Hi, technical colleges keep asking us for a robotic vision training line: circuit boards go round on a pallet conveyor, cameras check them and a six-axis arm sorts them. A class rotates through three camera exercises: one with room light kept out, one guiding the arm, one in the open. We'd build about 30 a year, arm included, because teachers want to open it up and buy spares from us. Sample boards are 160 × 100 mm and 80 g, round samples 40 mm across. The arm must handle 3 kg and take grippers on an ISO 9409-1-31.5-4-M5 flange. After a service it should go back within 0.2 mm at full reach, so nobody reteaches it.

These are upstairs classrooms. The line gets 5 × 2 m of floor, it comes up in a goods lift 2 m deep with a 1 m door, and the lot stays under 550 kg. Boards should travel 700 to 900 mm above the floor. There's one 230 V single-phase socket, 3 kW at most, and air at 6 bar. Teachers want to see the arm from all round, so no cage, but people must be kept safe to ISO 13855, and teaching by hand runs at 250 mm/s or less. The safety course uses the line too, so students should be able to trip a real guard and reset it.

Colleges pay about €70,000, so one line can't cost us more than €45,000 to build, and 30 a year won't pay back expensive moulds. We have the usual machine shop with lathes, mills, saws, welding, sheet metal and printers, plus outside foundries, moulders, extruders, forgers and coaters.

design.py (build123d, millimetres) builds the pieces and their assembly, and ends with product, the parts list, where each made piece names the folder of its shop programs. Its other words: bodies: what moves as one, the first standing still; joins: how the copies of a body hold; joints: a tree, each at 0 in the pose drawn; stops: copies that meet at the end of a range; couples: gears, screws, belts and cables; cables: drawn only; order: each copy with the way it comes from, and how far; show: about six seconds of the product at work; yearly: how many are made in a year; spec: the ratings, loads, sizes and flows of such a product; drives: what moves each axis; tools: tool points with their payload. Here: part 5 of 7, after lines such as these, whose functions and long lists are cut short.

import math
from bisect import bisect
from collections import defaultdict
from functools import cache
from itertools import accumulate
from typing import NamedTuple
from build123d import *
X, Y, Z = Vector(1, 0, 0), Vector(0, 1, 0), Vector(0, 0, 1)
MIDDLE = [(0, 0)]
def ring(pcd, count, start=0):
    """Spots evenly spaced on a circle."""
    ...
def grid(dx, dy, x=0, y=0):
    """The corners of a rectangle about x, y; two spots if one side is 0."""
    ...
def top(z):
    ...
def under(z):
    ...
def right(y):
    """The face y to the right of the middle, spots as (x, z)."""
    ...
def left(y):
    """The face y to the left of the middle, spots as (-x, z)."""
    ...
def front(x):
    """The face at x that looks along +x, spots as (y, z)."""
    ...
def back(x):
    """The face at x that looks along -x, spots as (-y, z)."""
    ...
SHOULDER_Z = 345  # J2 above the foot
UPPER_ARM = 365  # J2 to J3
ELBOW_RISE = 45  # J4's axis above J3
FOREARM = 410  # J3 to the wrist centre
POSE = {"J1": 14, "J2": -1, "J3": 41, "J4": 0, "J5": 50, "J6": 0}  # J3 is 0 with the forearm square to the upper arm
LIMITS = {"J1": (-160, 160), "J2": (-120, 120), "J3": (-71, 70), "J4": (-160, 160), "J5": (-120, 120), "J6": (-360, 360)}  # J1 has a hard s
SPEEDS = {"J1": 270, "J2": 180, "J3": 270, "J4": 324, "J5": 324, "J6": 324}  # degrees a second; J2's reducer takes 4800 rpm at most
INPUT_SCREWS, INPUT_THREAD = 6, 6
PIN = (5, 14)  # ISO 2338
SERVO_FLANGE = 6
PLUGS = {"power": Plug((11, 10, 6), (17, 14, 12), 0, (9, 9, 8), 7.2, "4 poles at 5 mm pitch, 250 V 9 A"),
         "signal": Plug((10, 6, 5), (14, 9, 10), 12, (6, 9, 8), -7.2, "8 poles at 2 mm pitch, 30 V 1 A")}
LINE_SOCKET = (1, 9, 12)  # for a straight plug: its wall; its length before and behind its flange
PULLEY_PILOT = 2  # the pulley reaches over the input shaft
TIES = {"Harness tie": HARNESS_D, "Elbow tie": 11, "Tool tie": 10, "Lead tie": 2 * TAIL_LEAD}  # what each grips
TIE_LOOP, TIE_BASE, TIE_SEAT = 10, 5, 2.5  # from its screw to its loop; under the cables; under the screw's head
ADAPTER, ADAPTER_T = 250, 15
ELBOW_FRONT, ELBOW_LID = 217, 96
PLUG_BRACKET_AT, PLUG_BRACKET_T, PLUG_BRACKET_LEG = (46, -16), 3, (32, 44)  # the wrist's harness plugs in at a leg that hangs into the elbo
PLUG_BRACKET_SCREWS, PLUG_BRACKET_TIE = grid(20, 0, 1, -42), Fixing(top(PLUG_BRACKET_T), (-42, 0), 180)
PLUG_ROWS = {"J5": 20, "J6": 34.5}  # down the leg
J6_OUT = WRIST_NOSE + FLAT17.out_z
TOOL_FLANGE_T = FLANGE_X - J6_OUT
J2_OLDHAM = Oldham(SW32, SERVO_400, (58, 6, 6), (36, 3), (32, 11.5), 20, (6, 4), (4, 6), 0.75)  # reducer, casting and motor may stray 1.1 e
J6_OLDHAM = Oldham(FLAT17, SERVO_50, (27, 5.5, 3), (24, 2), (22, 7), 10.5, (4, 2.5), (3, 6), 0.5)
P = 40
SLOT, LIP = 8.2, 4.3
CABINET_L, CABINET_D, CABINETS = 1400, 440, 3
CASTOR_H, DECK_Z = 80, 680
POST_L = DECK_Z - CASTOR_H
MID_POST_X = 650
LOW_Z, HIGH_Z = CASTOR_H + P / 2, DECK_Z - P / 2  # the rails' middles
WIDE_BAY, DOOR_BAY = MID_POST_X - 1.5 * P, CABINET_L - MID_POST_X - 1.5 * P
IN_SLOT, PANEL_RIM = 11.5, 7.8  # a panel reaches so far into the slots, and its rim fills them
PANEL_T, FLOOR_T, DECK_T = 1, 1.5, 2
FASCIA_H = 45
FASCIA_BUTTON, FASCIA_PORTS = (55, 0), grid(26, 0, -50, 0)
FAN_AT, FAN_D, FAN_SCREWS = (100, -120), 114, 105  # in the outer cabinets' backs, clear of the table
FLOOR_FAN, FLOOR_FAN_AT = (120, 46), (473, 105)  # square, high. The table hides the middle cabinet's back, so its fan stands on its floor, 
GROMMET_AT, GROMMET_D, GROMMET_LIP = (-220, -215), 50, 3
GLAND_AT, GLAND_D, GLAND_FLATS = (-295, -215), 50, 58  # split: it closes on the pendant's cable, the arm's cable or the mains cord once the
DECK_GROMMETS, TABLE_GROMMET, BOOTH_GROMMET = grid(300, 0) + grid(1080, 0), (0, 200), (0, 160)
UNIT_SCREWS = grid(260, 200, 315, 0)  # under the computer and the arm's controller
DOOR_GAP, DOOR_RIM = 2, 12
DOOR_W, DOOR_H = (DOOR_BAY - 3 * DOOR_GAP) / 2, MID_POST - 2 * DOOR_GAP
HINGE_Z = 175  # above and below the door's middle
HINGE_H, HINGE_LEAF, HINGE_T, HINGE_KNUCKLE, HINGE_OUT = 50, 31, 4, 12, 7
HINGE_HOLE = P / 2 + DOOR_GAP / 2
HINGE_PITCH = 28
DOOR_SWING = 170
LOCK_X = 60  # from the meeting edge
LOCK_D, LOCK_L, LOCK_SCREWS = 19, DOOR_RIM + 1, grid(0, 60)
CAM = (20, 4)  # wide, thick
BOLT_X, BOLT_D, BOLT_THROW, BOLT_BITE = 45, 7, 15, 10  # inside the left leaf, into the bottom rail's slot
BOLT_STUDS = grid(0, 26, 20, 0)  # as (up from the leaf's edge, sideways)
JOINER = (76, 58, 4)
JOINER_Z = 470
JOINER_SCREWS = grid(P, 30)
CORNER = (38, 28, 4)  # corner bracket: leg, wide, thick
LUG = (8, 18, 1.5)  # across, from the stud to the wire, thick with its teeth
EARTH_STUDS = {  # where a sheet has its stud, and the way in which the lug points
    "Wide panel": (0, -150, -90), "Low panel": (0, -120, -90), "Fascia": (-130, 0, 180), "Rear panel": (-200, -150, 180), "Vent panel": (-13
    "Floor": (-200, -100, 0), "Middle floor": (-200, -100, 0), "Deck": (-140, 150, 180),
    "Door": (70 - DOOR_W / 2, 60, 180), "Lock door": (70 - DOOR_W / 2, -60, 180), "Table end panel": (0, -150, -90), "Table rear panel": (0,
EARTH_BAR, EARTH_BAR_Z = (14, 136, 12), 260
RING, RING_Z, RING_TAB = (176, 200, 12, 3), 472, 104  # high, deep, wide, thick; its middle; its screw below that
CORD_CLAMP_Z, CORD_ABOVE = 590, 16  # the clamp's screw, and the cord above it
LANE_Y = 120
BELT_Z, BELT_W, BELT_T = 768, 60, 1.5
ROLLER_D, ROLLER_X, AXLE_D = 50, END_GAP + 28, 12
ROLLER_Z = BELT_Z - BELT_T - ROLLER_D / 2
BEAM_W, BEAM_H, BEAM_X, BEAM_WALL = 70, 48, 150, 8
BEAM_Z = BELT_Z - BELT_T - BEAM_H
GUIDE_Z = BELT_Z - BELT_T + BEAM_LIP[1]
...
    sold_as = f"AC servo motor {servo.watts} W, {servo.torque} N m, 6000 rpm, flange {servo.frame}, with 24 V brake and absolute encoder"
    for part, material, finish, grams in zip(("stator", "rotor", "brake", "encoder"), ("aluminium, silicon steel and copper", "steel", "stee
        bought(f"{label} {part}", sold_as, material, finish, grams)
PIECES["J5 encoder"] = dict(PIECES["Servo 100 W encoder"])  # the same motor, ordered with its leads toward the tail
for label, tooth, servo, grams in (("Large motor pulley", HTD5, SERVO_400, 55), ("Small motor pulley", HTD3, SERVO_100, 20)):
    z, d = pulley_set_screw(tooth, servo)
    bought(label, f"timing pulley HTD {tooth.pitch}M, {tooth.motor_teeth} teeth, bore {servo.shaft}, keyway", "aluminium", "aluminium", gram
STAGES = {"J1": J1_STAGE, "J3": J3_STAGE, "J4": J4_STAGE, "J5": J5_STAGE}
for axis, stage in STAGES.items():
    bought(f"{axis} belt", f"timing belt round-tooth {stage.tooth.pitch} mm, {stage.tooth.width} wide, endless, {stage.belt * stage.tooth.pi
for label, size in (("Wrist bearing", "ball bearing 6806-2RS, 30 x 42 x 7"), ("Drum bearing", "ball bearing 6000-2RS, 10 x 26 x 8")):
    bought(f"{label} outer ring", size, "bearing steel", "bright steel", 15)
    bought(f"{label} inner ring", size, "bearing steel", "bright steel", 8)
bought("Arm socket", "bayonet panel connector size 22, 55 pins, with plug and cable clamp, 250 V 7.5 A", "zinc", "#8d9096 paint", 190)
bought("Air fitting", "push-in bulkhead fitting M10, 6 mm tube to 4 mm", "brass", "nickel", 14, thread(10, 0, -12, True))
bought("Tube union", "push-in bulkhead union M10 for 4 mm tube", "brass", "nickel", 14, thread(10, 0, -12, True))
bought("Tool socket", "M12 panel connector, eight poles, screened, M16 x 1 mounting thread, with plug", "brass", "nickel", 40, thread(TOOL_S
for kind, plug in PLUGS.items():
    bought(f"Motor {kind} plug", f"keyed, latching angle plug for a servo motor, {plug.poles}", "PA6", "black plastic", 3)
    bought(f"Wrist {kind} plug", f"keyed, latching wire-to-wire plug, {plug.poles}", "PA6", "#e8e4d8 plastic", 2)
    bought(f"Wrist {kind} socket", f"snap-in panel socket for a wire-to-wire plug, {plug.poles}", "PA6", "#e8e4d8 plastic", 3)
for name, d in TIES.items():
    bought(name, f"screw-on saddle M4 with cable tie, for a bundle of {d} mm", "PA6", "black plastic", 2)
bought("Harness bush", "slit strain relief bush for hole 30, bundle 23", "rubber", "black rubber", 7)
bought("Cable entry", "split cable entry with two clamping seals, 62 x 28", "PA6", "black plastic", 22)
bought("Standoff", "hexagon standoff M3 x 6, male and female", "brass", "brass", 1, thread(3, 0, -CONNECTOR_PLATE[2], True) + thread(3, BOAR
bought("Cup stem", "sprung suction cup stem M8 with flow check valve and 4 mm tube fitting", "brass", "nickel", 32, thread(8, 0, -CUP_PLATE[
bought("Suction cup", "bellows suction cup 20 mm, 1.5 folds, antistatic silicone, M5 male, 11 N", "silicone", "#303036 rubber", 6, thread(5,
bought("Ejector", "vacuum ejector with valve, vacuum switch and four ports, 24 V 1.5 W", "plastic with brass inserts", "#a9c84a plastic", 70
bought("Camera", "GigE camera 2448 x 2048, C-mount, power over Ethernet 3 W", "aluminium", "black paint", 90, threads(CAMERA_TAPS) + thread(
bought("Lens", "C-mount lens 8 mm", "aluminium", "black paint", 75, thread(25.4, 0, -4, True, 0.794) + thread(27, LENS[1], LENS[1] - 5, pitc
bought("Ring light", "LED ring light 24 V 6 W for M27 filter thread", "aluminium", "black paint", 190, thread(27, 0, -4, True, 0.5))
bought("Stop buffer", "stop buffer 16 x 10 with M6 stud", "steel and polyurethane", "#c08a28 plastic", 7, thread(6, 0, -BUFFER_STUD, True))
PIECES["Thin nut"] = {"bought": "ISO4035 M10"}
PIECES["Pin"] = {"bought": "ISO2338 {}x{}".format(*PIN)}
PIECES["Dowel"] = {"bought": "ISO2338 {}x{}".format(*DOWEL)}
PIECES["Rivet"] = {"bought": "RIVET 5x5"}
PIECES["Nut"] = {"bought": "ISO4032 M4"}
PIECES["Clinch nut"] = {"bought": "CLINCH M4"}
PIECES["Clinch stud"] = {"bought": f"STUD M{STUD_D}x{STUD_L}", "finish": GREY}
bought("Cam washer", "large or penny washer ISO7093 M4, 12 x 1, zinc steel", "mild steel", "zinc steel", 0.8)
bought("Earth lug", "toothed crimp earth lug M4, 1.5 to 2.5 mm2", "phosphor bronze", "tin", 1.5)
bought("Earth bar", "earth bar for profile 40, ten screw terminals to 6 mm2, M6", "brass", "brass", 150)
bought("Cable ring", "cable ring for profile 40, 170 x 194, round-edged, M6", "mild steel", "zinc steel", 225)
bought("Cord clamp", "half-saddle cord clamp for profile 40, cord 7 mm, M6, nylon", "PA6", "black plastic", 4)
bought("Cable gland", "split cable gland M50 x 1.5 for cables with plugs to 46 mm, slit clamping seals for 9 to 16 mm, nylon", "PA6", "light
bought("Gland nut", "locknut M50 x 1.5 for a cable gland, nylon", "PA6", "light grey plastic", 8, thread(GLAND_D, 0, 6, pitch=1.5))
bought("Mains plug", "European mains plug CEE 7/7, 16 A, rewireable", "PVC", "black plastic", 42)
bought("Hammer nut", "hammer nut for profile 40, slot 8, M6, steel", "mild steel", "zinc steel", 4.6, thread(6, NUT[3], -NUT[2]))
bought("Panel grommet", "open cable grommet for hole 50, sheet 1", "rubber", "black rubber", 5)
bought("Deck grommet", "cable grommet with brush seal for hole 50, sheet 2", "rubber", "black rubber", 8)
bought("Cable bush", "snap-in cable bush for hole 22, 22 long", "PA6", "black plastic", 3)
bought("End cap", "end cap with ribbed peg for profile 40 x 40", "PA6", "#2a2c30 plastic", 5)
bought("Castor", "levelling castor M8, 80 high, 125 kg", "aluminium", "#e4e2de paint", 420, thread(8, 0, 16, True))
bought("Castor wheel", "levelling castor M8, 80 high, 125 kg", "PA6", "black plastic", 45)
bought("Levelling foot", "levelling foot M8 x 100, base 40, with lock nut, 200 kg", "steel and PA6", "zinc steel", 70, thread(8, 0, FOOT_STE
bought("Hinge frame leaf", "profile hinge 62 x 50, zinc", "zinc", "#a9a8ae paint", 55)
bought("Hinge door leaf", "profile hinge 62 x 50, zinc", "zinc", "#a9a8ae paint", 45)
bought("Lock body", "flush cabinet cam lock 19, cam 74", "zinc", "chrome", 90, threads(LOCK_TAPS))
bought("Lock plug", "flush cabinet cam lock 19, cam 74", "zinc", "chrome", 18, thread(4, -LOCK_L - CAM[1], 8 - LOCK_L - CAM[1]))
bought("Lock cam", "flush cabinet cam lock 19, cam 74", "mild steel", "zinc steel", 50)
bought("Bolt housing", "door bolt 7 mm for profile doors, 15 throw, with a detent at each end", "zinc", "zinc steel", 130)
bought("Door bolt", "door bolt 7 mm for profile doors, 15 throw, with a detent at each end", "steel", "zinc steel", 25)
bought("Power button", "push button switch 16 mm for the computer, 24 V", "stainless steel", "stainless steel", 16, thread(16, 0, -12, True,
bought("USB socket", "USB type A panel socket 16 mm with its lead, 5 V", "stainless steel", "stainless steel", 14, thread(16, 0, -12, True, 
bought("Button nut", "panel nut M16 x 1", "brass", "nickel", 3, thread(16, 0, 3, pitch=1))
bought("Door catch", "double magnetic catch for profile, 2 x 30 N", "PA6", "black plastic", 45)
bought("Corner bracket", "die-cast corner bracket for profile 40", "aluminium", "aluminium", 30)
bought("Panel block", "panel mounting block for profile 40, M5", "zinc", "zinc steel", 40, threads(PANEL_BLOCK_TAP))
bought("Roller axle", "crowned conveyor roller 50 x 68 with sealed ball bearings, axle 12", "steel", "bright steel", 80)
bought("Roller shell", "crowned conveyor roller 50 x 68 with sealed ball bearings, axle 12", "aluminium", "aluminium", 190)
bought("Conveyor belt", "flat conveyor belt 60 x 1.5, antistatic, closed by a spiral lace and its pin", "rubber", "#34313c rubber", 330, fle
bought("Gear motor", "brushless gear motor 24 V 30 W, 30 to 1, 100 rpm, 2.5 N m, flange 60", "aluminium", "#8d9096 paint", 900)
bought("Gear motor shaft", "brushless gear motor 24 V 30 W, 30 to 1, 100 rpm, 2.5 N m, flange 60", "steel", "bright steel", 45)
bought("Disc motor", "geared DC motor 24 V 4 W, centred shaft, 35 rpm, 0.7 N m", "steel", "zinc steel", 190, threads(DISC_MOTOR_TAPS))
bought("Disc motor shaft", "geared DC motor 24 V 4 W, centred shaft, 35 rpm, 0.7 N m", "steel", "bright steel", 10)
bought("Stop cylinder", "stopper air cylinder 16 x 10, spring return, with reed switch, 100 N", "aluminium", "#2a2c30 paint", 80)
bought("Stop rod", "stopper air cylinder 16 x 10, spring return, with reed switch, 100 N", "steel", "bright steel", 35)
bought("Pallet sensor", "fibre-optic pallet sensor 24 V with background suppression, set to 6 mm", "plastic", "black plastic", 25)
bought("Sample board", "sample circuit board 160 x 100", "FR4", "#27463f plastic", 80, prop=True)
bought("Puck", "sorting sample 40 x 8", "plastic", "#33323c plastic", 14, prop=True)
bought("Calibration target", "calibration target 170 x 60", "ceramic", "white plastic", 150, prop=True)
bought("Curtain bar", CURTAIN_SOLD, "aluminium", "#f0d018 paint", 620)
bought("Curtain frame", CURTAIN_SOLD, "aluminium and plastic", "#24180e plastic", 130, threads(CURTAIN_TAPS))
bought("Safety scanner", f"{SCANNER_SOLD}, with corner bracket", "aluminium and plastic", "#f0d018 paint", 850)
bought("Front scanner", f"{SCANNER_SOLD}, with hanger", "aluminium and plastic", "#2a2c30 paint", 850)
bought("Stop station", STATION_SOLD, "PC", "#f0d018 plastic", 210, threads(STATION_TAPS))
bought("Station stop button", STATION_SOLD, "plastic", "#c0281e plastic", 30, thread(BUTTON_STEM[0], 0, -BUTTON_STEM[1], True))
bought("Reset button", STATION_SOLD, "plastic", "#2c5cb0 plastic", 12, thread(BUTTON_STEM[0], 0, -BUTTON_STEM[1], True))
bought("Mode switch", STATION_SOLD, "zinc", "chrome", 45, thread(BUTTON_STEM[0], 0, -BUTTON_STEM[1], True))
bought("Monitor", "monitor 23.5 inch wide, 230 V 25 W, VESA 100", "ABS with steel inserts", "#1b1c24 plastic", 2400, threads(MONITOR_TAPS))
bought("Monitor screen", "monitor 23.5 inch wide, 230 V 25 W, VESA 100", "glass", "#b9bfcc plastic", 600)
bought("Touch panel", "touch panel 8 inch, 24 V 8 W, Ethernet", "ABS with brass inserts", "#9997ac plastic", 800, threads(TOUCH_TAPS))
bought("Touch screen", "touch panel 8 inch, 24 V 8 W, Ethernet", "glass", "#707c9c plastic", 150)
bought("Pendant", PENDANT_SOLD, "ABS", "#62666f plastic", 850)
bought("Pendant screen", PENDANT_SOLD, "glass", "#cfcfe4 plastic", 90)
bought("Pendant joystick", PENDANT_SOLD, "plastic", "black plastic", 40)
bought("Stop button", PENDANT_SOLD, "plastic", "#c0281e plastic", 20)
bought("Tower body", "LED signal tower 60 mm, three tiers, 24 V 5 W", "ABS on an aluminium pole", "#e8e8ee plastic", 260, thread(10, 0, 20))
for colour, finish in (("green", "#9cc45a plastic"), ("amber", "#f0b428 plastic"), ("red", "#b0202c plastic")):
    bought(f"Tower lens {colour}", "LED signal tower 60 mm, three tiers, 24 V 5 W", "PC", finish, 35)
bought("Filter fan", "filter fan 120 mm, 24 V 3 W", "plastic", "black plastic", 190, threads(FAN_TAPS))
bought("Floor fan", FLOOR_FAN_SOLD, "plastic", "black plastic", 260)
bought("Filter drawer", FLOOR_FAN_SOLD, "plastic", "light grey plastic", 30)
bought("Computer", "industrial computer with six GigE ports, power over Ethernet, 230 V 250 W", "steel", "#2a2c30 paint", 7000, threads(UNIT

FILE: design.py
bought("Arm controller", f"six-axis robot controller with servo drives, brake supply and safe monitoring of zone, standstill and {SLOW_SPEED} mm/s, 230 V 1500 W", "steel", "#55575e paint", 24000, threads(UNIT_TAPS))
bought("DIN rail", f"DIN rail 35 x 7.5, {DIN_L} long", "mild steel", "zinc steel", 187)
for name, (*_, sold_as, grams) in DEVICES.items():
    bought(name, sold_as, "PC V0", "#e0b818 plastic" if name == "Safety relay" else "#8d9096 plastic", grams)
bought("Air unit", "filter regulator G1/4 with shut-off valve and gauge, 10 bar", "aluminium", "#c9cbd0 paint", 330)
bought("Valve bank", "four solenoid valves 3/2, 24 V 1 W each, on a manifold", "aluminium", "#3d6fb0 paint", 420)


# ================================================================ where each copy sits, and the order in which it goes in

PLACES, BODIES = defaultdict(list), defaultdict(list, frame=[])
SCREWS, JOINS, JOINTS, STOPS, COUPLES, DRIVES = {}, [], [], [], [], []
HERE = Location()
FLIP = Rot(180, 0, 0)


def on(origin, z=Z, x=X):
    return Plane(origin, x, z).location


def spots_on(face, spots):
    at = face.location if isinstance(face, Plane) else face
    return [at * Pos(u, v) for u, v in spots]


def figures(vector):
    return [round(v, 4) for v in vector]


class Bench:
    """A frame to place copies in, the body that they belong to, and the list of steps that puts them together."""

    def __init__(self, frame=HERE, body="frame", steps=None):
        self.frame, self.body, self.steps = frame, body, [] if steps is None else steps

    def at(self, place=HERE, body=None):
        return Bench(self.frame * place, body or self.body, self.steps)

    def aside(self, place=HERE, body=None):
        return Bench(self.frame * place, body or self.body)

    def point(self, *p):
        return figures((self.frame * Pos(*p)).position)

    def way(self, vector):
        return figures((self.frame * Pos(vector)).position - self.frame.position)

    def copy(self, piece, place=HERE, body=None):
        PLACES[piece].append(self.frame * (place.location if isinstance(place, Plane) else place))
        name = f"{piece}-{len(PLACES[piece])}"
        BODIES[body or self.body].append(name)
        return name

    def step(self, copies, way=Z, travel=60, **more):
        move = {"path": [self.way(move) for move in way]} if isinstance(way, list) else {"from": self.way(way), "travel": travel}
        self.steps.append({"put": list(copies), **({} if "in_place" in more else move), **more})
        return copies

    def put(self, piece, place=HERE, way=Z, travel=60, **more):
        return self.step([self.copy(piece, place)], way, travel, **more)[0]

    def fit(self, name, group, way=Z, travel=60):
        """Puts in what was built aside."""
        self.steps.append({"group": name, "steps": group.steps})
        self.step(["@" + name], way, travel)

    def screw(self, size, face, spots=MIDDLE, travel=None, path=None):
        """size: "Screw M4x12", "Button screw M6x16", "Sunk screw M6x30", "Set screw M4x6"; each comes in along its own axis."""
        kind, sizes = size.rsplit(" ", 1)
        standard = {"Screw": "ISO4762", "Button screw": "ISO7380", "Sunk screw": "ISO10642", "Set screw": "ISO4026", "Hex screw": "ISO4017", "Tapping screw": "TAPPING"}[kind]
        SCREWS[size] = (standard, *(float(v) for v in sizes.lstrip("M").split("x")))
        PIECES[size] = {"bought": f"{standard} {sizes}", "finish": "zinc steel"}
        places = spots_on(face, spots)
        return self.step([self.copy(size, place) for place in places], path or Plane(places[0]).z_dir, travel or SCREWS[size][2] + 25)

    def nuts(self, face, spots, along=X):
        """Hammer nuts in the slot under each spot: they drop in lengthwise and turn a quarter."""
        for place in spots_on(face, spots):
            normal = Plane(place).z_dir
            seat = on(place.position - normal * LIP, normal, along)
            self.put("Hammer nut", seat, normal, 15, turn={"at": self.point(*seat.position), "axis": self.way(normal), "angle": 90})

    def hinge(self, name, parent, place, limits=None, **more):
        """A hinge about the place's z axis; the body that it moves has the same name."""
        JOINTS.append({"name": name, "type": "hinge", "on": parent, "moves": name, "at": self.point(*place.position), "axis": self.way(Plane(place).z_dir), **({"range": list(limits)} if limits else {}), **more})


line = Bench()


# ---- frames

def rail(bench, name, start, along, way, travel=60):
    """A profile with a button screw in each tapped end; the head stands off by the lip, to run in the slot of the next profile."""
    place = on(start, along, Z if along == X else X)
    profile = bench.put(name, place, way, travel)
    for end in PROFILES[name].tapped:
        bench.screw("Button screw M8x20", place * (top(PROFILES[name].length + LIP) if end else under(-LIP)).location)
    return profile


def slid_in(bench, label, name, start, along, way, travel):
    group = bench.aside()
    rail(group, name, start, along, way)
    bench.fit(label, group, way, travel)

def corner_posts(bench, length, depth, caps, trails):
    for (x, y), trail in zip(grid(length - P, depth - P, length / 2, depth / 2), trails):
        post = bench.put("Corner post", Pos(x, y, CASTOR_H), Z, POST_L + 20)
        if caps:
            JOINS.append([bench.put("End cap", Pos(x, y, DECK_Z)), post, "press"])
        foot = Pos(x, y, CASTOR_H) * Rot(0, 0, trail)
        bench.step([bench.copy("Castor", foot), bench.copy("Castor wheel", foot)], -Z, 30)


def wall(x, y, z, inward):
    """A panel in the slots at x, y, z, with its rim inward."""
    return on(Vector(x, y, z) - inward * (PANEL_RIM / 2), inward, Z.cross(inward))


EARTHED = defaultdict(list)  # the lugs that are wired to each earth bar: one in each cabinet, one in the table


def earthed(bench, piece, place, bar):
    """A sheet with its earth stud, lug and nut."""
    sheet, (u, v, turn) = bench.put(piece, place), EARTH_STUDS[piece]
    stud = bench.at(place * Pos(u, v) * Rot(0, 0, turn))
    JOINS.append([stud.put("Clinch stud", HERE, -Z, 15), sheet, "press"])
    lug = stud.at(Pos(0, 0, PANS[piece].thick if piece in PANS else CONTROL_PLATE[2]))
    lug.put("Earth lug", HERE, Z, 15)
    lug.put("Nut", Pos(0, 0, LUG[2]), Z, 15)
    EARTHED[bar].append(lug)
    return sheet


def slid_panel(bench, piece, place, bar, way, travel):
    group = bench.aside()
    earthed(group, piece, place, bar)
    bench.fit(f"{piece.lower()} {len(PLACES[piece])}", group, way, travel)


def on_post(bench, piece, place, screw=(0, 0)):
    """An earth bar, a cable ring or a cord clamp, by one screw in a post's inner slot."""
    seat = bench.at(place)
    seat.nuts(top(0), [screw], Y)
    seat.put(piece, HERE, Z, 30)
    seat.screw("Button screw M6x16", top(5), [screw])


WALL_Z = CASTOR_H + POST_L / 2
WIDE_X, DOOR_X = P + WIDE_BAY / 2, CABINET_L - P - DOOR_BAY / 2
REAR_Y = CABINET_D - P / 2
TURN_ENDS = {0: Pos(0, CABINET_D / 2), CABINETS - 1: Pos(CABINET_L, CABINET_D / 2) * Rot(0, 0, 180)}


def turn_drive(deck, end, label):
    """The bridge with the turning disc and its motor."""
    bridge = deck.aside(end)
    bridge.put("Turn bridge", Pos(BRIDGE_X, 0, DECK_Z + BRIDGE_SHIM))
    face = Pos(DISC_X, 0, BRIDGE_Z - BRIDGE[3])
    motor = bridge.step([bridge.copy("Disc motor", face), bridge.copy("Disc motor shaft", face, label)], -Z, 90)
    bridge.screw("Button screw M3x10", Pos(DISC_X, 0, BRIDGE_Z), DISC_MOTOR_SCREWS)
    disc = bridge.at(Pos(DISC_X, 0, BELT_Z), label)
    disc.put("Turning disc")
    disc.screw("Set screw M4x8", front(2.5 + 8), DISC_HOLES[0].spots, 80)
    disc.hinge(label, "frame", HERE)
    DRIVES.append({"joint": label, "by": motor, "rated": 0.7, "peak": 2, "speed": 210})
    deck.step([deck.copy("Bridge shim", at) for at in spots_on(end * Pos(BRIDGE_X, 0, DECK_Z), BRIDGE_SCREWS)])
    deck.fit(label, bridge, Z, 80)
    deck.at(end).screw("Button screw M5x12", under(DECK_Z - DECK_T), [(BRIDGE_X + u, v) for u, v in BRIDGE_SCREWS])


def control_panel(cabinet):
    panel = cabinet.aside(on((CONTROL_AT[0], CABINET_D - P, CONTROL_AT[1]), -Y))
    face = top(CONTROL_PLATE[2])
    sheet = earthed(panel, "Control plate", Pos(0, CONTROL_PLATE[1] / 2) * Rot(0, 0, 90), 1)
    JOINS.extend([nut, sheet, "press"] for nut in panel.step([panel.copy("Clinch nut", at * FLIP) for at in spots_on(HERE, DIN_SCREWS + AIR_SCREWS)], -Z, 15))
    for row, (v, names) in enumerate(zip(DIN_ROWS, DIN_UNITS)):
        din = panel.put("DIN rail", face.location * Pos(DIN_X, v))
        panel.screw("Button screw M4x6", face.offset(1), DIN_SCREWS[2 * row:2 * row + 2])
        x = DIN_X - DIN_L / 2 + 16
        for name in names:
            x += SUPPLY_GAP if name == "Power supply" else DIN_GAP
            JOINS.append([panel.put(name, face.location * Pos(x + DEVICES[name][0] / 2, v), X, DIN_L + 60), din, "clamp"])  # its sprung clip also goes on from the front, between its neighbours
            x += DEVICES[name][0]
    panel.put("Air unit", face.location * Pos(*AIR_UNIT_AT))
    panel.put("Valve bank", face.location * Pos(*VALVES_AT))
    panel.screw("Button screw M4x8", face.offset(3), AIR_SCREWS)
    cabinet.nuts(on((CONTROL_AT[0], CABINET_D - P, CONTROL_AT[1]), -Y), CONTROL_SCREWS, Z)
    cabinet.fit("control panel", panel, [-Y * 60, -X * (CABINET_L + 20)])
    for u, v in CONTROL_SCREWS:
        cabinet.screw("Button screw M6x12", on((CONTROL_AT[0], CABINET_D - P - CONTROL_PLATE[2], CONTROL_AT[1]), -Y), [(u, v)], path=[-Y * 200, -X * u / 2, -Y * 300])


def floor_units(floor, sheet):
    """The front scanner and the switchgear's fan. Both are screwed down from inside, behind the doors."""
    JOINS.extend([nut, sheet, "press"] for nut in floor.step([floor.copy("Clinch nut", at * FLIP) for at in spots_on(top(-FLOOR_T), FLOOR_NUTS)], -Z, 15))
    floor.put("Front scanner", Pos(*FRONT_SCANNER_AT), Z, 90)
    floor.step([floor.copy(piece, Pos(*FLOOR_FAN_AT)) for piece in ("Floor fan", "Filter drawer")])
    floor.screw("Button screw M4x8", top(FLOOR_FLANGE[2]), FLOOR_NUTS)


def cabinet_frame(i):
    cabinet = line.aside(Pos(i * CABINET_L, 0, 0))
    middle = Pos(CABINET_L / 2, CABINET_D / 2)
    floor = middle * Pos(0, 0, FLOOR_Z)
    sheet = earthed(cabinet, "Middle floor" if i == 1 else "Floor", floor * Pos(0, 0, -FLOOR_T), i)
    for y, way in ((P / 2, -Y), (REAR_Y, Y)):
        JOINS.append([sheet, rail(cabinet, "Long rail", (P, y, LOW_Z), X, way), "rests"])
    for x, way in ((P / 2, -X), (CABINET_L - P / 2, X)):
        rail(cabinet, "Cross rail", (x, P, LOW_Z), Y, way)
    if i == 1:
        floor_units(cabinet.at(floor), sheet)
    else:
        cabinet.put("Arm controller" if i else "Computer", floor * Pos(sum(x for x, y in UNIT_SCREWS) / 4, 0))
        cabinet.screw("Button screw M5x8", floor * under(-FLOOR_T).location, UNIT_SCREWS)
    for y, side in ((P / 2, "front"), (REAR_Y, "rear")):
        slid_in(cabinet, f"{side} post {i + 1}", "Middle post", (MID_POST_X, y, CASTOR_H + P), Z, -X, MID_POST_X + 20)
    on_post(cabinet, "Earth bar", on((MID_POST_X, P, EARTH_BAR_Z), Y, -X))

    deck = cabinet.aside()
    earthed(deck, "Deck", middle * Pos(0, 0, DECK_Z) * FLIP, i)
    deck.step([deck.copy("Deck grommet", at) for at in spots_on(middle * Pos(0, 0, DECK_Z - DECK_T), DECK_GROMMETS)], Z, 20)
    for y, inward in ((P / 2, Y), (REAR_Y, -Y)):
        beam, face = deck.aside(), on((CABINET_L / 2, y + inward.Y * P / 2, HIGH_Z), inward)
        rail(beam, "Long rail" if i else "Booth rail", (P, y, HIGH_Z), X, Z)
        beam.nuts(face, grid(1000, 0))
        for x in BOOTH_POSTS if i == 0 else ():
            slid_in(beam, f"booth post {len(PLACES['Booth post']) + 1}", "Booth post", (x, y, DECK_Z), Z, X, CABINET_L - x + 20)
        deck.fit(f"top rail {i + 1} {y:.0f}", beam, -inward)
        deck.screw("Button screw M6x12", face * Pos(0, 0, DECK_T), grid(1000, 0))
    if i in TURN_ENDS:
        turn_drive(deck, TURN_ENDS[i], "left disc" if i == 0 else "right disc")
    if i == CABINETS - 1:
        foot = middle * Pos(STAND_IN_CABINET, 0, DECK_Z)
        column = deck.aside(foot)
        column.put("Stand foot")
        post = column.put("Stand column", Pos(0, 0, STAND_FOOT[2]))
        column.screw("Button screw M8x20", under(STAND_FOOT_SINK))
        JOINS.append([column.put("End cap", Pos(0, 0, STAND_FOOT[2] + STAND_H)), post, "press"])
        deck.fit("stand", column)
        brace = foot * under(-DECK_T).location
        deck.put("Stand brace", brace, -Z)
        deck.screw("Button screw M5x16", brace * Pos(0, 0, STAND_BRACE[2]), STAND_FOOT_SCREWS)
    cabinet.fit(f"deck {i + 1}", deck, X, MID_POST_X + 20)

    if i == 0:
        slid_panel(cabinet, "Low panel", wall(WIDE_X, P / 2, WALL_Z - (FASCIA_H + IN_SLOT) / 2, Y), i, -X, MID_POST_X)
        fascia = cabinet.aside(wall(WIDE_X, P / 2, DECK_Z - P - (FASCIA_H - IN_SLOT) / 2, Y))
        earthed(fascia, "Fascia", HERE, i)
        for piece, spot in (("Power button", FASCIA_BUTTON), *(("USB socket", spot) for spot in FASCIA_PORTS)):
            fascia.put(piece, Pos(*spot) * FLIP, -Z)
            fascia.put("Button nut", Pos(*spot, PANEL_T))
        cabinet.fit("fascia", fascia, -X, MID_POST_X)
    else:
        slid_panel(cabinet, "Wide panel", wall(WIDE_X, P / 2, WALL_Z, Y), i, -X, MID_POST_X)
    slid_panel(cabinet, "Wide panel", wall(WIDE_X, REAR_Y, WALL_Z, -Y), i, -X, MID_POST_X)
    rear = cabinet.aside(wall(DOOR_X, REAR_Y, WALL_Z, -Y))
    earthed(rear, "Vent panel" if i == 1 else "Rear panel", HERE, i)
    rear.put("Panel grommet", Pos(*GROMMET_AT))
    rear.put("Cable gland", Pos(*GLAND_AT) * FLIP, -Z)
    rear.put("Gland nut", Pos(*GLAND_AT, PANEL_T))
    if i != 1:
        rear.put("Filter fan", Pos(*FAN_AT, PANEL_T))
        rear.screw("Button screw M4x10", Pos(*FAN_AT) * FLIP, FAN_TAPS.spots)
    cabinet.fit(f"rear panel {i + 1}", rear, X, DOOR_BAY + 2 * P)
    for x, inward, closed in ((P / 2, X, i == 0), (CABINET_L - P / 2, -X, i == CABINETS - 1)):
        if closed:
            slid_panel(cabinet, "End panel", wall(x, CABINET_D / 2, WALL_Z, inward), i, Z, POST_L)
        rail(cabinet, "Cross rail", (x, P, HIGH_Z), Y, Z)
    corner_posts(cabinet, CABINET_L, CABINET_D, True, (0 if i < 2 else 15, 0, 180, 180))
    if i == 1:
        control_panel(cabinet)
    for x in (MID_POST_X, CABINET_L - P / 2)[:1 if i == CABINETS - 1 else 2]:
        on_post(cabinet, "Cable ring", on((x, P, RING_Z), Y, -X), (0, -RING_TAB))
    if i == 0:
        on_post(cabinet, "Cord clamp", on((MID_POST_X, P, CORD_CLAMP_Z), Y, -X))
    line.fit(f"cabinet {i + 1}", cabinet, X, 200)
    if i:
        joint = on((i * CABINET_L, 0, JOINER_Z), -Y)
        line.nuts(joint, JOINER_SCREWS, Z)
        line.put("Joining plate", joint, -Y)
        line.screw("Button screw M6x12", joint * Pos(0, 0, JOINER[2]), JOINER_SCREWS)


def bracketed(corner, slot):
    """A corner bracket between the face z = 0, whose slot runs along x, and the face x = 0, whose slot runs as given."""
    corner.nuts(top(0), [(P / 2, 0)], X)
    corner.nuts(front(0), [(0, P / 2)], slot)
    corner.put("Corner bracket", HERE, (X + Z).normalized())
    corner.screw("Button screw M6x12", top(CORNER[2]), [(P / 2, 0)])
    corner.screw("Button screw M6x12", front(CORNER[2]), [(0, P / 2)])


def pedestal(table):
    """Both bearers, with the trestles and braces that carry the arm."""
    frame = table.aside(Pos(-TABLE_X, -CABINET_D))
    for y in BEARERS:
        rail(frame, "Table bearer", (TABLE_X + P, y, HIGH_Z), X, Z)
    for x, outward in zip(LEGS, (-X, X)):
        trestle = frame.aside(Pos(x, CABINET_D + P))
        rail(trestle, "Table sill", (0, 0, LOW_Z), Y, Z)
        for y in SILL_LEGS:
            slid_in(trestle, f"leg {len(PLACES['Table leg']) + 1}", "Table leg", (0, y, CASTOR_H + P), Z, -Y, TABLE_CROSS)
        inner = on(-outward * P / 2, -outward, Y * -outward.X)
        spots = [(-outward.X * y, z) for y, z in WEB_SCREWS]
        for spot in spots:
            trestle.nuts(inner, [spot], Y if spot[1] == LOW_Z else Z)
        trestle.put("Trestle web", front(-outward.X * (P + WEB_T) / 2 - WEB_T / 2), -outward)
        trestle.screw("Button screw M6x12", inner * Pos(0, 0, WEB_T), spots)
        for y in SILL_FEET:
            sole = trestle.at(Pos(0, y, CASTOR_H) * FLIP)
            sole.nuts(top(0), FOOT_PLATE_SCREWS, Y)
            sole.put("Foot plate")
            sole.screw("Button screw M6x20", top(FOOT_PLATE[2]), FOOT_PLATE_SCREWS)
            sole.put("Levelling foot", under(FOOT_PLATE[2]))
        frame.fit(f"trestle {x}", trestle, outward, TABLE_L / 2 + P)
        for y, side in zip(BEARERS, (Y, -Y)):
            foot, run = Vector(x, y, HIGH_Z - BRACE_RISE) + side * P / 2, outward * BRACE_RUN + Z * BRACE_RISE
            for end, slot in ((foot, Z), (foot + run, X)):
                frame.nuts(on(end, side), MIDDLE, slot)
            brace = frame.at(on(foot, side, run))
            brace.put("Table brace")
            brace.screw("Button screw M6x20", top(FLAT_BAR[1]), [(0, 0), (BRACE_L, 0)])
    table.fit("pedestal", frame, -Y, TABLE_D)


def table_frame():
    table = line.aside(Pos(TABLE_X, CABINET_D, 0))
    rear = TABLE_D - P / 2
    rail(table, "Table rail", (P, rear, LOW_Z), X, Z)
    slid_in(table, "table post", "Middle post", (TABLE_L / 2, rear, CASTOR_H + P), Z, -X, TABLE_L / 2)
    slid_in(table, "table top rail", "Table rail", (P, rear, HIGH_Z), X, X, TABLE_L / 2)
    on_post(table, "Earth bar", on((TABLE_L / 2, TABLE_D - P, EARTH_BAR_Z), -Y))
    for way in (-1, 1):
        panel = table.at(wall(TABLE_L / 2 + way * (TABLE_BAY + P) / 2, rear, WALL_Z, -Y))
        slid_panel(panel, "Table rear panel", HERE, CABINETS, X * way, TABLE_L / 2)
        panel.put("Panel grommet", Pos(*TABLE_GROMMET), -Z)
    for x, inward in ((P / 2, X), (TABLE_L - P / 2, -X)):
        rail(table, "Table cross rail", (x, P, LOW_Z), Y, -inward)
        slid_panel(table, "Table end panel", wall(x, TABLE_D / 2, WALL_Z, inward), CABINETS, Z, POST_L)
        rail(table, "Table cross rail", (x, P, HIGH_Z), Y, Z)
    pedestal(table)
    for z in (LOW_Z, HIGH_Z):
        rail(table, "Table rail", (P, P / 2, z), X, -Y)
    for x, outward in zip(LEGS, (-X, X)):
        for y, inward in ((P, Y), (TABLE_D - P, -Y)):
            bracketed(table.at(on((x - TABLE_X + outward.X * P / 2, y, LOW_Z), inward, outward)), Z)
    corner_posts(table, TABLE_L, TABLE_D, False, (90, 0, 90, 180))
    for k in range(TABLE_L // SLAT_W):
        spots = [((k + 0.5) * SLAT_W, TABLE_D - z) for z in SLAT_SCREWS]
        table.nuts(top(DECK_Z), spots)
        table.put("Table slat", on(((k + 0.5) * SLAT_W, TABLE_D, TABLE_Z), -Y))
        table.screw("Sunk screw M6x30", top(TABLE_Z), spots)
    line.fit("table", table, Y, 200)
    for x, way in ((TABLE_X, -X), (TABLE_X + TABLE_L, X)):
        bracketed(line.at(on((x, CABINET_D, HIGH_Z), Y, way)), Y)


# ---- conveyor

LANES = []


def lane(i, side):
    label = f"{side} belt {i + 1}"
    place = Pos(i * CABINET_L, LANE_Y) if side == "front" else Pos((i + 1) * CABINET_L, CABINET_D - LANE_Y) * Rot(0, 0, 180)
    unit = line.aside(place)
    beam = unit.put("Conveyor beam", on((BEAM_X, 0, BEAM_Z), X, Y))
    for outward in (Y, -Y):
        pins = [unit.copy("Pin", on(Vector(x, 0, z) + outward * (BEAM_W - PIN[1]) / 2, outward)) for x, z in BEAM_PINS]
        JOINS.extend([pin, beam, "press"] for pin in unit.step(pins, outward, 20))
    at_turn = {(0, "front"): 0, (0, "rear"): 1, (CABINETS - 1, "front"): 1, (CABINETS - 1, "rear"): 0}.get((i, side))
    beam_screws = [(x, LANE_SCREW_Z) for x in BEAM_SCREWS]
    inner = right(-LANE_HALF).location
    unit.put("Turn plate" if at_turn == 0 else "End plate", inner, Y)
    unit.put("Turn plate" if at_turn == 1 else "End plate", Pos(CABINET_L, 0) * left(BEAM_W / 2).location, Y)
    unit.put("Drive plate", inner * Pos(DRIVE_X, 0), Y)
    unit.screw("Button screw M6x16", left(LANE_HALF), [(-x, z) for x, z in beam_screws])
    for x in (DRIVE_X - NIP_GUARD_X, DRIVE_X + NIP_GUARD_X):
        unit.put("Nip guard", front(x - NIP_GUARD_T / 2), -Y, 100)
        unit.screw("Button screw M4x16", left(LANE_HALF), [(-x, z) for z in NIP_SCREWS])

    drum_axis = right(0).location * Pos(DRIVE_X, DRUM_Z)
    face = drum_axis * Pos(0, 0, -LANE_HALF)
    motor = unit.step([unit.copy("Gear motor", face), unit.copy("Gear motor shaft", face, label)], Y)
    unit.screw("Screw M4x45", face * under(-GEAR_HEAD).location, GEAR_MOTOR_SCREWS, 120)
    turning = unit.at(drum_axis, label)
    drum = turning.put("Drive drum")
    turning.screw("Set screw M6x10", front(GEAR_MOTOR[2] / 2 - 1 + 10), [(0, DRUM_SCREW_Z)], 100)
    unit.hinge(label, "frame", drum_axis * FLIP)
    DRIVES.append({"joint": label, "by": motor, "rated": 2.5, "peak": 5, "speed": 460})
    shells = {}
    for name, x, z in (("tail", ROLLER_X, ROLLER_Z), ("head", CABINET_L - ROLLER_X, ROLLER_Z), ("snub a", DRIVE_X - SNUB_X, SNUB_Z), ("snub b", DRIVE_X + SNUB_X, SNUB_Z)):
        axis = right(0).location * Pos(x, z)
        shells[name] = unit.step([unit.copy("Roller axle", axis), unit.copy("Roller shell", axis, f"{label} {name}")], -Y, 100)[1]
        unit.hinge(f"{label} {name}", "frame", axis * FLIP)
    belt = unit.put("Conveyor belt", in_place="wound")
    for name, shell in shells.items():
        COUPLES.append({"follows": f"{label} {name}", "drive": label, "between": [shell, drum], "belt": belt, **({"crossed": True} if name.startswith("snub") else {})})
    LANES.append(label)

    outer = right(BEAM_W / 2).location
    unit.put("End plate", outer, -Y)
    unit.put("End plate", Pos(CABINET_L, 0) * left(-LANE_HALF).location, -Y)
    unit.put("Drive plate", outer * Pos(DRIVE_X, 0), -Y)
    unit.screw("Button screw M6x16", right(LANE_HALF), beam_screws[2:4])
    seat = drum_axis * Pos(0, 0, BEAM_W / 2)
    rings = unit.step([unit.copy("Drum bearing outer ring", seat), unit.copy("Drum bearing inner ring", seat, label)], -Y)
    JOINS.append([rings[1], drum, "press"])
    feet = [sum(END_SCREWS) / 2, CABINET_L - sum(END_SCREWS) / 2]
    for x in feet:
        unit.put("Lane bracket", on((x, -LANE_HALF, DECK_Z), Z, Y), -Y)
    unit.screw("Button screw M6x20", right(LANE_HALF + LANE_BRACKET[3]), beam_screws[:2] + beam_screws[4:])
    for x, inward in ((JACK_X, X), (CABINET_L - JACK_X, -X)):
        for outward in (Y, -Y):
            seat = on(Vector(x, 0, LANE_SCREW_Z) + outward * BEAM_W / 2, outward, inward)
            jack = unit.aside(seat)
            jack.put("Jack block")
            jack.screw(f"Screw M4x{JACK_SCREW}", front(END_PLATE_L + JACK_SCREW - JACK_X), [(0, SIDE_T / 2)])
            unit.fit(f"jack {len(PLACES['Jack block'])}", jack, outward)
            unit.screw("Button screw M4x16", seat * Pos(0, 0, JACK[2]), JACK_FIXINGS)

    if (i, side) in STATIONS:
        name, x = f"stop {i + 1}", STATIONS[i, side]
        stop, sensor = (unit.at(Pos(u, LANE_HALF if on_drive_plate(x) else BEAM_W / 2, STOP_SCREW_Z)) for u in (x, x - SENSOR_BEFORE))
        cylinder = stop.step([stop.copy("Stop cylinder"), stop.copy("Stop rod", body=name)], Y)
        stop.screw("Screw M4x30", left(STOP_BODY[1]), grid(STOP_SCREW_PITCH, 0))
        JOINTS.append({"name": name, "type": "slide", "on": "frame", "moves": name, "at": stop.point(0, STOP_BODY[1] / 2, 0), "axis": [0, 0, 1], "range": [0, STOP_STROKE]})
        STOPS.extend({"joint": name, "at": end, "between": cylinder[::-1]} for end in (0, STOP_STROKE))
        DRIVES.append({"joint": name, "by": cylinder, "rated": 100, "peak": 120, "speed": 50})
        sensor.put("Pallet sensor", HERE, Y)
        sensor.screw("Screw M4x20", left(SENSOR_DEEP), grid(STOP_SCREW_PITCH, 0))
    spots = [spot for x in feet for spot in grid(LANE_FOOT_SCREWS, 0, x, P / 2 - LANE_Y)]
    line.at(place).nuts(top(DECK_Z), spots)
    line.fit(label, unit, Z, 700)
    line.at(place).screw("Button screw M6x12", top(DECK_Z + LANE_BRACKET[3]), spots)


def turns():
    for i, end in TURN_ENDS.items():
        turn = line.at(Pos(i * CABINET_L, 0) * end)
        turn.put("Turn island", Pos(TURN_X, 0, BRIDGE_Z))
        turn.screw("Screw M5x30", Pos(TURN_X, 0, BRIDGE_Z + ISLAND_H - ISLAND_SINK), ISLAND_SCREWS)
        turn.put("Turn guide", Pos(0, 0, GUIDE_Z))
        turn.screw("Button screw M4x10", top(GUIDE_Z + GUIDE_T - GUIDE_SINK[1]), GUIDE_SPOTS)


def pallets():
    """The belts carry them by friction round the whole loop."""
    for y, way, places in ((LANE_Y, 1, FRONT_PALLETS), (CABINET_D - LANE_Y, -1, REAR_PALLETS)):
        turn = CABINETS * CABINET_L - END_PLATE_L if way > 0 else END_PLATE_L
        for x in places:
            run = min([abs(turn - x), *(abs(other - x) - PALLET[0] - 10 for other in places if way * (other - x) > 0)])
            name = f"pallet {len(PLACES['Pallet']) + 1}"
            carrier = line.at(Pos(x, y, PALLET_Z), name)
            pallet = carrier.put("Pallet")
            if x != REAR_PALLETS[0]:
                JOINS.append([carrier.put("Sample board", Pos(0, 0, PALLET[2] - NEST_DEPTH)), pallet, "rests"])
            JOINTS.append({"name": name, "type": "slide", "on": "frame", "moves": name, "at": [x, y, BELT_Z], "axis": [way, 0, 0], "range": [0, run], "lifts_off": True})


# ---- doors

def drop_bolt(leaf, sheet, name):
    """It holds the left leaf, behind which the lock's cam turns. It is drawn up, as the leaf is hung."""
    JOINS.extend([stud, sheet, "press"] for stud in leaf.step([leaf.copy("Clinch stud", at) for at in spots_on(top(-PANEL_T), BOLT_STUDS)], -Z, 15))
    parts = leaf.step([leaf.copy("Door bolt", Pos(BOLT_THROW, 0), name), leaf.copy("Bolt housing")])
    leaf.step([leaf.copy("Nut", at) for at in spots_on(top(3), BOLT_STUDS)], Z, 40)
    JOINTS.append({"name": name, "type": "slide", "on": leaf.body, "moves": name, "at": leaf.point(BOLT_KNOB, 0, BOLT_RISE), "axis": [0, 0, -1], "range": [0, BOLT_THROW], "holds_by": parts})
    STOPS.extend({"joint": name, "at": end, "between": parts} for end in (0, BOLT_THROW))


def doors(i):
    cabinet = line.at(Pos(i * CABINET_L, 0))
    catch_at = on((DOOR_X, P / 2, DECK_Z - P), -Z, -X)
    cabinet.nuts(catch_at, MIDDLE)
    catch = cabinet.put("Door catch", catch_at, [-Z * 20, -Y * 80])
    cabinet.screw("Button screw M6x16", catch_at * Pos(0, 0, 5))
    for piece, way, side in (("Lock door", -1, "right"), ("Door", 1, "left")):
        name, edge = f"{side} door {i + 1}", DOOR_X - way * (DOOR_BAY - DOOR_GAP) / 2
        leaf = cabinet.aside(body=name)
        sheet = earthed(leaf, piece, on((DOOR_X - way * (DOOR_W + DOOR_GAP) / 2, 0, WALL_Z), Y, X * way), i)
        after, spots = {}, [(edge - way * HINGE_HOLE, WALL_Z + z + dz) for z in (-HINGE_Z, HINGE_Z) for dz in (-HINGE_PITCH / 2, HINGE_PITCH / 2)]
        for z in (-HINGE_Z, HINGE_Z):
            pin = on((edge, -HINGE_OUT, WALL_Z + z), Z * way, X * way)
            leaf.step([leaf.copy("Hinge door leaf", pin), leaf.copy("Hinge frame leaf", pin, "frame")], -Y)
        leaf.step([leaf.copy("Rivet", at) for at in spots_on(right(HINGE_T), [(x + 2 * way * HINGE_HOLE, z) for x, z in spots])], -Y, 20)
        if piece == "Lock door":
            lock, key = leaf.at(on((DOOR_X + DOOR_GAP / 2 + LOCK_X, 0, WALL_Z), -Y, -X)), f"lock {i + 1}"
            parts = lock.step([lock.copy("Lock body"), lock.copy("Lock plug", body=key)])
            lock.screw("Button screw M4x6", under(-PANEL_T), LOCK_SCREWS)
            lock.at(body=key).put("Lock cam", HERE, -Z)
            lock.at(body=key).put("Cam washer", under(-LOCK_L - CAM[1]), -Z)
            lock.at(body=key).screw("Button screw M4x8", under(-LOCK_L - CAM[1] - 1))
            after = {"after": {key: 90}}
        else:
            drop_bolt(leaf.at(on((DOOR_X - DOOR_GAP / 2 - BOLT_X, PANEL_T, WALL_Z - DOOR_H / 2), Y, Z)), sheet, f"bolt {i + 1}")
        cabinet.nuts(right(0), spots, Z)
        cabinet.fit(name, leaf, -Y, 80)
        cabinet.screw("Button screw M6x12", right(HINGE_T), spots)
        cabinet.hinge(name, "frame", on((edge, -HINGE_OUT, WALL_Z), -Z * way), (0, DOOR_SWING), holds_by="hand", **after)
        STOPS.append({"joint": name, "at": 0, "between": [sheet, catch]})
    lock.hinge(key, lock.body, HERE, (0, 90), holds_by=parts)


# ---- booth, screens, cameras, curtains

def camera(bench, place, way, lit):
    """A camera with its lens, and a ring light if lit."""
    kit = bench.aside(place)
    kit.put("Camera")
    kit.put("Lens")
    if lit:
        kit.put("Ring light", Pos(0, 0, LENS[1]))
    bench.fit(f"camera {len(PLACES['Camera'])}", kit, way)

def booth_plates():
    """They go on before the lanes are lowered into them."""
    for x, outward in zip(BOOTH_POSTS, (-X, X)):
        side = on((x + outward.X * P / 2, CABINET_D / 2, 0), outward, Y * outward.X)
        line.nuts(side, BOOTH_PLATE_SCREWS, Z)
        line.put("Booth plate", side, outward)
        line.screw("Button screw M6x12", side * Pos(0, 0, BOOTH_SHEET), BOOTH_PLATE_SCREWS)


def booth():
    middle, high = BOOTH_X + BOOTH_W / 2, BOOTH_TOP - P / 2
    for x, inward in zip(BOOTH_POSTS, (X, -X)):
        slid_in(line, f"sill {x:.0f}", "Cross rail", (x, P, DECK_Z + BOOTH_SILL), Y, Z, BOOTH_H)
        line.put("Booth side", wall(x, CABINET_D / 2, (DECK_Z + BOOTH_SILL + high) / 2, inward), Z, BOOTH_H)
        sill = on((x + inward.X * P / 2, CABINET_D / 2, DECK_Z + BOOTH_SILL), inward, Y * inward.X)
        line.nuts(sill, BOOTH_CURTAIN_SCREWS, Y)
        line.put("Booth curtain", sill, inward)
        line.put("Booth strip", sill * Pos(0, 0, BOOTH_SHEET), inward)
        line.screw("Button screw M6x12", sill * Pos(0, 0, 2 * BOOTH_SHEET), BOOTH_CURTAIN_SCREWS)
    rear = line.at(wall(middle, REAR_Y, DECK_Z + (BOOTH_H - P) / 2, -Y))
    rear.put("Booth back", HERE, Y, BOOTH_H + 20)
    rear.put("Panel grommet", Pos(*BOOTH_GROMMET), -Z)
    roof = line.aside()
    sheet = roof.put("Booth roof", Pos(middle, CABINET_D / 2, ROOF_Z - FLOOR_T))
    holder = roof.put("Pendant holder", HOLDER_PLACE)
    roof.screw("Tapping screw 4.8x16", HOLDER_PLACE * under(-FLOOR_T).location, grid(90, 0))
    for y, way in ((P / 2, -Y), (REAR_Y, Y)):
        JOINS.append([sheet, rail(roof, "Booth beam", (BOOTH_X + P, y, high), X, way), "rests"])
    for x, way in zip(BOOTH_POSTS, (-X, X)):
        rail(roof, "Cross rail", (x, P, high), Y, way)
    line.fit("booth roof", roof, Z, 80)
    for post, (x, y) in zip(("Booth post-1", "Booth post-2", "Booth post-3", "Booth post-4"), ((x, y) for y in (P / 2, REAR_Y) for x in BOOTH_POSTS)):
        JOINS.append([line.put("End cap", Pos(x, y, BOOTH_TOP)), post, "press"])

    hanger = Pos(CAMERA_X - CLAMP_CAMERA, P / 2, BOOTH_TOP - P - FLAT_BAR[1])
    mast = line.aside(hanger)
    mast.put("Camera arm", Rot(0, 0, 90))
    mast.put("Camera rod", Pos(0, CAMERA_ARM) * FLIP, -Z)
    mast.screw("Button screw M6x20", top(FLAT_BAR[1]), [(0, CAMERA_ARM)])
    slide = mast.at(Pos(0, CAMERA_ARM, CAMERA_Z + 12 - CLAMP[2] / 2 - hanger.position.Z))
    slide.put("Camera clamp", HERE, -Z, CAMERA_ROD)
    slide.screw("Set screw M6x10", back(-ROD_D / 2 - 10), CLAMP_HOLES[1].spots)
    camera(slide, on((CLAMP_CAMERA, CLAMP_HALF + CAMERA[0] / 2, CLAMP[2] / 2 - 12), -Z, -X), Y, True)
    slide.screw("Screw M3x35", CLAMP_HOLES[2].face, CLAMP_HOLES[2].spots)
    line.nuts(hanger * under(FLAT_BAR[1]).location, MIDDLE)
    line.fit("booth camera", mast, [-Z * 10, -Y * 220])
    line.screw("Button screw M6x20", hanger * FLIP)

    face = right(-BOOTH_FRONT[2]).location * Pos(middle, DECK_Z + (BOOTH_H - P) / 2)
    for u, v in BOOTH_FRONT_SCREWS:
        way = -math.copysign(1, u)
        mount = line.at(on((middle - way * BOOTH_BAY / 2, P / 2, face.position.Z + v), Z * way, X * way))
        mount.nuts(front(0), [(0, 18)], Z)
        mount.put("Panel block", HERE, -Y)
        mount.screw("Button screw M6x16", front(5), [(0, 18)])
    door = line.aside(face)
    door.put("Booth front")
    touch = Pos(0, TOUCH_Z - face.position.Z, BOOTH_FRONT[2])
    JOINS.append([*door.step([door.copy("Touch panel", touch), door.copy("Touch screen", touch)]), "glue"])  # as sold: the glass is bonded into its bezel
    door.screw("Button screw M4x10", touch * under(-BOOTH_FRONT[2]).location, TOUCH_SCREWS)
    line.fit("booth front", door, -Y)
    line.screw("Button screw M5x12", face * Pos(0, 0, BOOTH_FRONT[2]), BOOTH_FRONT_SCREWS)

    bracket = line.at(on((BOOTH_X, MONITOR_FACE, MONITOR_MID), -X, -Y))
    bracket.nuts(top(0), MONITOR_ANGLE.foot_holes[0][0])
    bracket.put("Monitor bracket")
    bracket.screw("Button screw M6x12", top(MONITOR_BRACKET_T), MONITOR_ANGLE.foot_holes[0][0])
    monitor = line.at(on(MONITOR_AT, -Y))
    monitor.step([monitor.copy("Monitor"), monitor.copy("Monitor screen")], Z, 200)
    monitor.screw("Button screw M4x12", under(MONITOR_AT[1] - MONITOR_FACE - MONITOR_BRACKET_T), VESA)

    bracket = line.at(Pos(BOOTH_X + BOOTH_W, TOWER_AT[1], BOOTH_TOP - P) * Rot(0, 0, 180))
    bracket.nuts(back(0), TOWER_SCREWS, Y)
    bracket.put("Tower bracket", HERE, -X)
    bracket.screw("Button screw M6x16", back(-TOWER_ANGLE.thick), TOWER_SCREWS)
    tower = line.at(Pos(*TOWER_AT, TOWER_Z))
    tower.step([tower.copy(name) for name in ("Tower body", "Tower lens green", "Tower lens amber", "Tower lens red")])
    tower.screw("Screw M10x20", under(-TOWER_ANGLE.thick))

    pendant = line.at(PENDANT_PLACE)
    parts = pendant.step([pendant.copy("Pendant"), pendant.copy("Pendant screen"), pendant.copy("Pendant joystick", Pos(*PENDANT_STICK, PENDANT[2] / 2 - 3)), pendant.copy("Stop button", on((*PENDANT_STOP, 0), Y))], Z, 100)
    JOINS.append([parts[0], holder, "rests"])


def stand():
    head = line.at(on((STAND_X + P / 2 + HEAD_T, CABINET_D / 2, DECK_Z + STAND_FOOT[2] + STAND_H), -X, -Y))
    head.nuts(under(HEAD_T), [(u, -v) for u, v in HEAD_SCREWS], Y)
    head.put("Stand head", HERE, -Z)
    head.screw("Button screw M6x16", under(0), [(u, -v) for u, v in HEAD_SCREWS])
    camera(head, on((HEAD_CAMERA[0], HEAD_CAMERA[1] - 12, HEAD_T + CAMERA[0] / 2), -Y), Z, False)
    head.screw("Screw M3x10", under(0), grid(20, 0, HEAD_CAMERA[0], -HEAD_CAMERA[1]))


TABLE_CORNER_Y = CABINET_D + TABLE_D - 30
CURTAINS = [  # sender and receiver of each pair: the arm's root, its piece, its direction
    ((288, REAR_Y, DECK_Z), "Curtain arm", 132), ((TABLE_X + P / 2, TABLE_CORNER_Y, TABLE_Z), "Curtain arm", 138),
    ((1152, P / 2, DECK_Z), "Short arm", 243), ((CABINETS * CABINET_L - P / 2, 76, DECK_Z), "Short arm", -27),
    ((TABLE_X + TABLE_L - P / 2, TABLE_CORNER_Y, TABLE_Z), "Curtain arm", 42), ((3900, REAR_Y, DECK_Z), "Curtain arm", 90)]
CURTAIN_RODS = [Vector(anchor) + X.rotate(Axis.Z, direction) * (CURTAIN_ARM if piece == "Curtain arm" else SHORT_ARM) for anchor, piece, direction in CURTAINS]
CURTAIN_BARS = []


def curtains():
    """Each bar looks at its partner."""
    for k, (anchor, piece, direction) in enumerate(CURTAINS):
        post = line.aside(Pos(anchor))
        post.put(piece, Rot(0, 0, direction))
        beam = CURTAIN_RODS[k - 1 if k % 2 else k + 1] - CURTAIN_RODS[k]
        foot = on(CURTAIN_RODS[k] - Vector(anchor), Z, Vector(beam.X, beam.Y))
        post.put("Curtain rod", foot * Pos(0, 0, FLAT_BAR[1]))
        post.screw(f"Button screw M{CURTAIN_ROD_THREAD}x20", foot * FLIP)
        bar = post.at(foot * Pos(0, 0, CURTAIN_Z - anchor[2]))
        bar.step([bar.copy("Curtain bar"), bar.copy("Curtain frame")], Z, CURTAIN[1] + 20)
        bar.screw("Set screw M6x8", back(-ROD_D / 2 - 8), [(0, z) for z in CURTAIN_CLAMPS])
        CURTAIN_BARS.append(bar)
        slot = X if anchor[1] in (P / 2, REAR_Y) else Y
        spots = grid(ARM_ROOT_PITCH * slot.X, ARM_ROOT_PITCH * slot.Y)
        line.nuts(Pos(anchor), spots, slot)
        outward = X.rotate(Axis.Z, direction)
        line.fit(f"curtain {k + 1}", post, [Z * 12, (outward - slot * outward.dot(slot)).normalized() * 100])
        line.screw("Button screw M6x20", Pos(anchor) * Pos(0, 0, FLAT_BAR[1]), spots)


def guards():
    """Each corner's scanner watches the floor behind the table and beside its own end. The station is out of reach of the arm's zone, with a view of it."""
    rear = CABINET_D + TABLE_D
    for place in (on((TABLE_X + P / 2, rear, SCANNER_Z), Y, -X), on((TABLE_X + TABLE_L, rear - P / 2, SCANNER_Z), X, Y)):
        scanner = line.at(place)
        scanner.nuts(top(0), SCANNER_SCREWS, Y)
        scanner.put("Safety scanner")
        scanner.screw("Button screw M6x16", top(5), SCANNER_SCREWS, 120)
    station = line.at(on((CABINETS * CABINET_L, CABINET_D / 2, HIGH_Z), X, Y))
    station.nuts(top(0), STOP_STATION_SCREWS)
    buttons = zip(("Station stop button", "Reset button", "Mode switch"), spots_on(STATION_TAPS.face, STATION_TAPS.spots))
    station.step([station.copy("Stop station"), *(station.copy(*button) for button in buttons)])
    station.screw("Button screw M6x16", top(5), STOP_STATION_SCREWS, 70)


def table_things():
    tray = line.at(Pos(*TRAY_AT, TABLE_Z))
    tray.nuts(top(0), TRAY_SCREWS, Y)
    tray.put("Tray")
    tray.put("Tray insert", Pos(0, 0, DECK_T))
    tray.screw("Button screw M6x20", top(DECK_T + 8), TRAY_SCREWS)
    rack = line.at(Pos(*RACK_AT, TABLE_Z))
    rack.nuts(top(0), RACK_SCREWS, Y)
    rack.put("Sample rack")
    rack.screw("Button screw M6x16", top(5), RACK_SCREWS, RACK[2] + 20)
    for piece, (x, y) in [*(("Puck", at) for at in PUCKS), ("Calibration target", TARGET_AT)]:
        JOINS.append([line.put(piece, Pos(x, y, TABLE_Z)), f"Table slat-{int((x - TABLE_X) // SLAT_W) + 1}", "rests"])


# ---- arm

BASE_AT = Pos(*ARM_AT, TABLE_Z + ADAPTER_T) * Rot(0, 0, -90)
TURRET_AT = BASE_AT * Rot(0, 0, POSE["J1"])
UPPER_AT = TURRET_AT * Pos(0, 0, SHOULDER_Z) * Rot(0, POSE["J2"], 0)
ELBOW_AT = UPPER_AT * Pos(0, 0, UPPER_ARM) * Rot(0, POSE["J3"], 0)
FORE_AT = ELBOW_AT * Pos(FOREARM, 0, ELBOW_RISE) * Rot(POSE["J4"], 0, 0)
WRIST_AT = FORE_AT * Rot(0, POSE["J5"], 0)
FLANGE_AT = WRIST_AT * Rot(POSE["J6"], 0, 0) * on((J6_OUT, 0, 0), X, Z)
TOOL_AT = FLANGE_AT * Pos(0, 0, TOOL_FLANGE_T)
LINK_BEFORE = {"J1": "frame", "J2": "J1", "J3": "J2", "J4": "J3", "J5": "J4", "J6": "J5"}


def axis_joint(axis, place):
    line.hinge(axis, LINK_BEFORE[axis], place, [limit - POSE[axis] for limit in LIMITS[axis]])


OLDHAMS = {"J2": J2_OLDHAM, "J6": J6_OLDHAM}
LEAD_ENDS, LINE_ENDS = {}, {}  # each motor's sockets; those of J5 and J6 in the elbow


def input_end(seat, unit, toward):
    return on((seat * Pos(0, 0, -unit.in_z)).position, -Plane(seat).z_dir, toward)


def reducer(link, axis, label, seat, output, output_body, piece, toward, screw):
    """A reducer with the pulley or coupling on its input, built aside. seat is in the link, output in the world; toward: the input's x axis in the link."""
    unit, body = UNITS[label], f"{axis} input"
    group, end = link.aside(), input_end(seat, unit, toward)
    face, spots = (top(OLDHAMS[axis].flange[2]), OLDHAMS[axis].screws) if axis in OLDHAMS else (top(STAGES[axis].tooth.pulley - PULLEY_PILOT), ring(unit.in_pcd, INPUT_SCREWS))
    shaft = end * Rot(0, 0, math.degrees(math.atan2(*spots[0][::-1]))) * FLIP * Pos(0, 0, unit.in_z)
    parts = group.step([group.copy(f"{label} housing", seat), Bench().copy(f"{label} output", output, output_body), group.copy(f"{label} input", shaft, body)])
    turning = group.at(end, body)
    driven = turning.put(piece)
    turning.screw(screw, face, spots)
    link.hinge(body, link.body, seat)
    COUPLES.append({"follows": body, "drive": axis, "ratio": -unit.ratio, "between": [parts[2], parts[1]], "unit": True})
    return group, driven


def servo_motor(bench, axis, label, place, turn, socket, body, ratio, unit):
    """The motor, with its key turned so far and its socket toward that side; lists its drive."""
    servo, cap, to_tail = SERVOS[label], on(place.position, Plane(place).z_dir, socket), axis == "J5"
    parts = [bench.copy(f"{label} stator", place), bench.copy(f"{label} rotor", place * Rot(0, 0, turn), body), bench.copy(f"{label} brake", place), bench.copy(f"{axis if to_tail else label} encoder", cap)]
    bench.step(parts, -Plane(place).z_dir)
    LEAD_ENDS[axis] = ({kind: bench.at(cap * socket_place(servo, plug, to_tail)) for kind, plug in PLUGS.items()}, parts[3])
    gives = servo.torque * ratio * unit.ratio * unit.efficiency
    DRIVES.append({"joint": axis, "by": parts[:2], "rated": min(round(gives), unit.rated), "peak": min(round(3 * gives), unit.peak), "speed": SPEEDS[axis], "brake": True})


def motor_screws(bench, servo, place, length):
    bench.screw(f"Screw M{servo.screw}x{length}", place * under(-SERVO_FLANGE).location, ring(servo.pcd, servo.count, -45), servo.length + 40)


def plug_in(link, axis, *onward):
    """onward: the power plug's way out of the link, once it is off its socket; the signal plug follows it."""
    sockets, encoder = LEAD_ENDS[axis]
    power, signal = (link.frame.inverse() * socket.frame for socket in sockets.values())
    off = Plane(power).z_dir * (PLUGS["power"].shell[2] + 1 if onward else 30)
    JOINS.append([link.put("Motor signal plug", signal, [off, power.position - signal.position, *onward]), encoder, "snap"])
    JOINS.append([link.put("Motor power plug", power, [off, *onward]), encoder, "snap"])


def wrist_plugs(elbow):
    """Here the wrist's harness parts from the arm's, so that it or the J4 belt can be changed alone."""
    group = elbow.aside(Pos(*PLUG_BRACKET_AT, ELBOW_LID + PLUG_BRACKET_T) * FLIP)
    bracket = group.put("Plug bracket")
    fix(group, "Elbow tie", PLUG_BRACKET_TIE)
    for kind, plug in PLUGS.items():
        for axis, z in PLUG_ROWS.items():
            mouth = LINE_ENDS[axis, kind] = group.at(on((-LINE_SOCKET[1], plug.beside, z), X, Z))
            socket = mouth.put(f"Wrist {kind} socket", HERE, Z, 30)
            JOINS.extend([[socket, bracket, "snap"], [mouth.put(f"Wrist {kind} plug", HERE, [-Z * (plug.in_line[2] + 2), Y * math.copysign(40, -plug.beside)]), socket, "snap"]])
    elbow.fit("plug bracket", group, [-X * 6, Z * 80])
    elbow.screw("Button screw M4x8", top(ELBOW_LID + PLUG_BRACKET_T), PLUG_BRACKET_SCREWS)


def coupled_motor(link, axis, label, seat, toward, motor, socket, travel):
    """The coupling's disc; then the motor with its hub home on the shaft's shoulder. The hub's slot finds the disc's tenon."""
    oldham, body = OLDHAMS[axis], f"{axis} input"
    end = input_end(seat, oldham.unit, toward)
    link.at(end, body).put(f"{axis} coupling disc", HERE, Z, travel)
    group = link.aside()
    servo_motor(group, axis, label, motor, 0, socket, body, 1, oldham.unit)
    hub = group.at(end, body)
    hub.put(f"{axis} motor hub", HERE, -Z)
    d, length = oldham.set_screw
    hub.screw(f"Set screw M{d}x{length}", front(key_top(oldham.servo) + length), oldham.hub_hole().spots)
    link.fit(f"{axis} motor", group, Plane(end).z_dir, travel)
    motor_screws(link, oldham.servo, motor, 12)


def fix(link, piece, fixing, travel=60):
    """A cable tie or an earth lug, by one screw."""
    seat = link.at(fixing.place)
    seat.put(piece, HERE, Z, travel)
    seat.screw("Button screw M4x8" if piece in TIES else "Button screw M4x6", top(TIE_SEAT if piece in TIES else LUG[2]), MIDDLE, travel)


def belt_frame(axis, unit, seat, motor):
    """On the reducer's input end, with x toward the motor; and the direction of a groove of the reducer's pulley."""
    origin, out = (seat * Pos(0, 0, -unit.in_z)).position, -Plane(seat).z_dir
    reach = motor.position - origin
    frame = on(origin, out, (reach - out * reach.dot(out)).normalized())
    return frame, Plane(frame * Rot(0, 0, belt_phases(STAGES[axis])[0])).x_dir
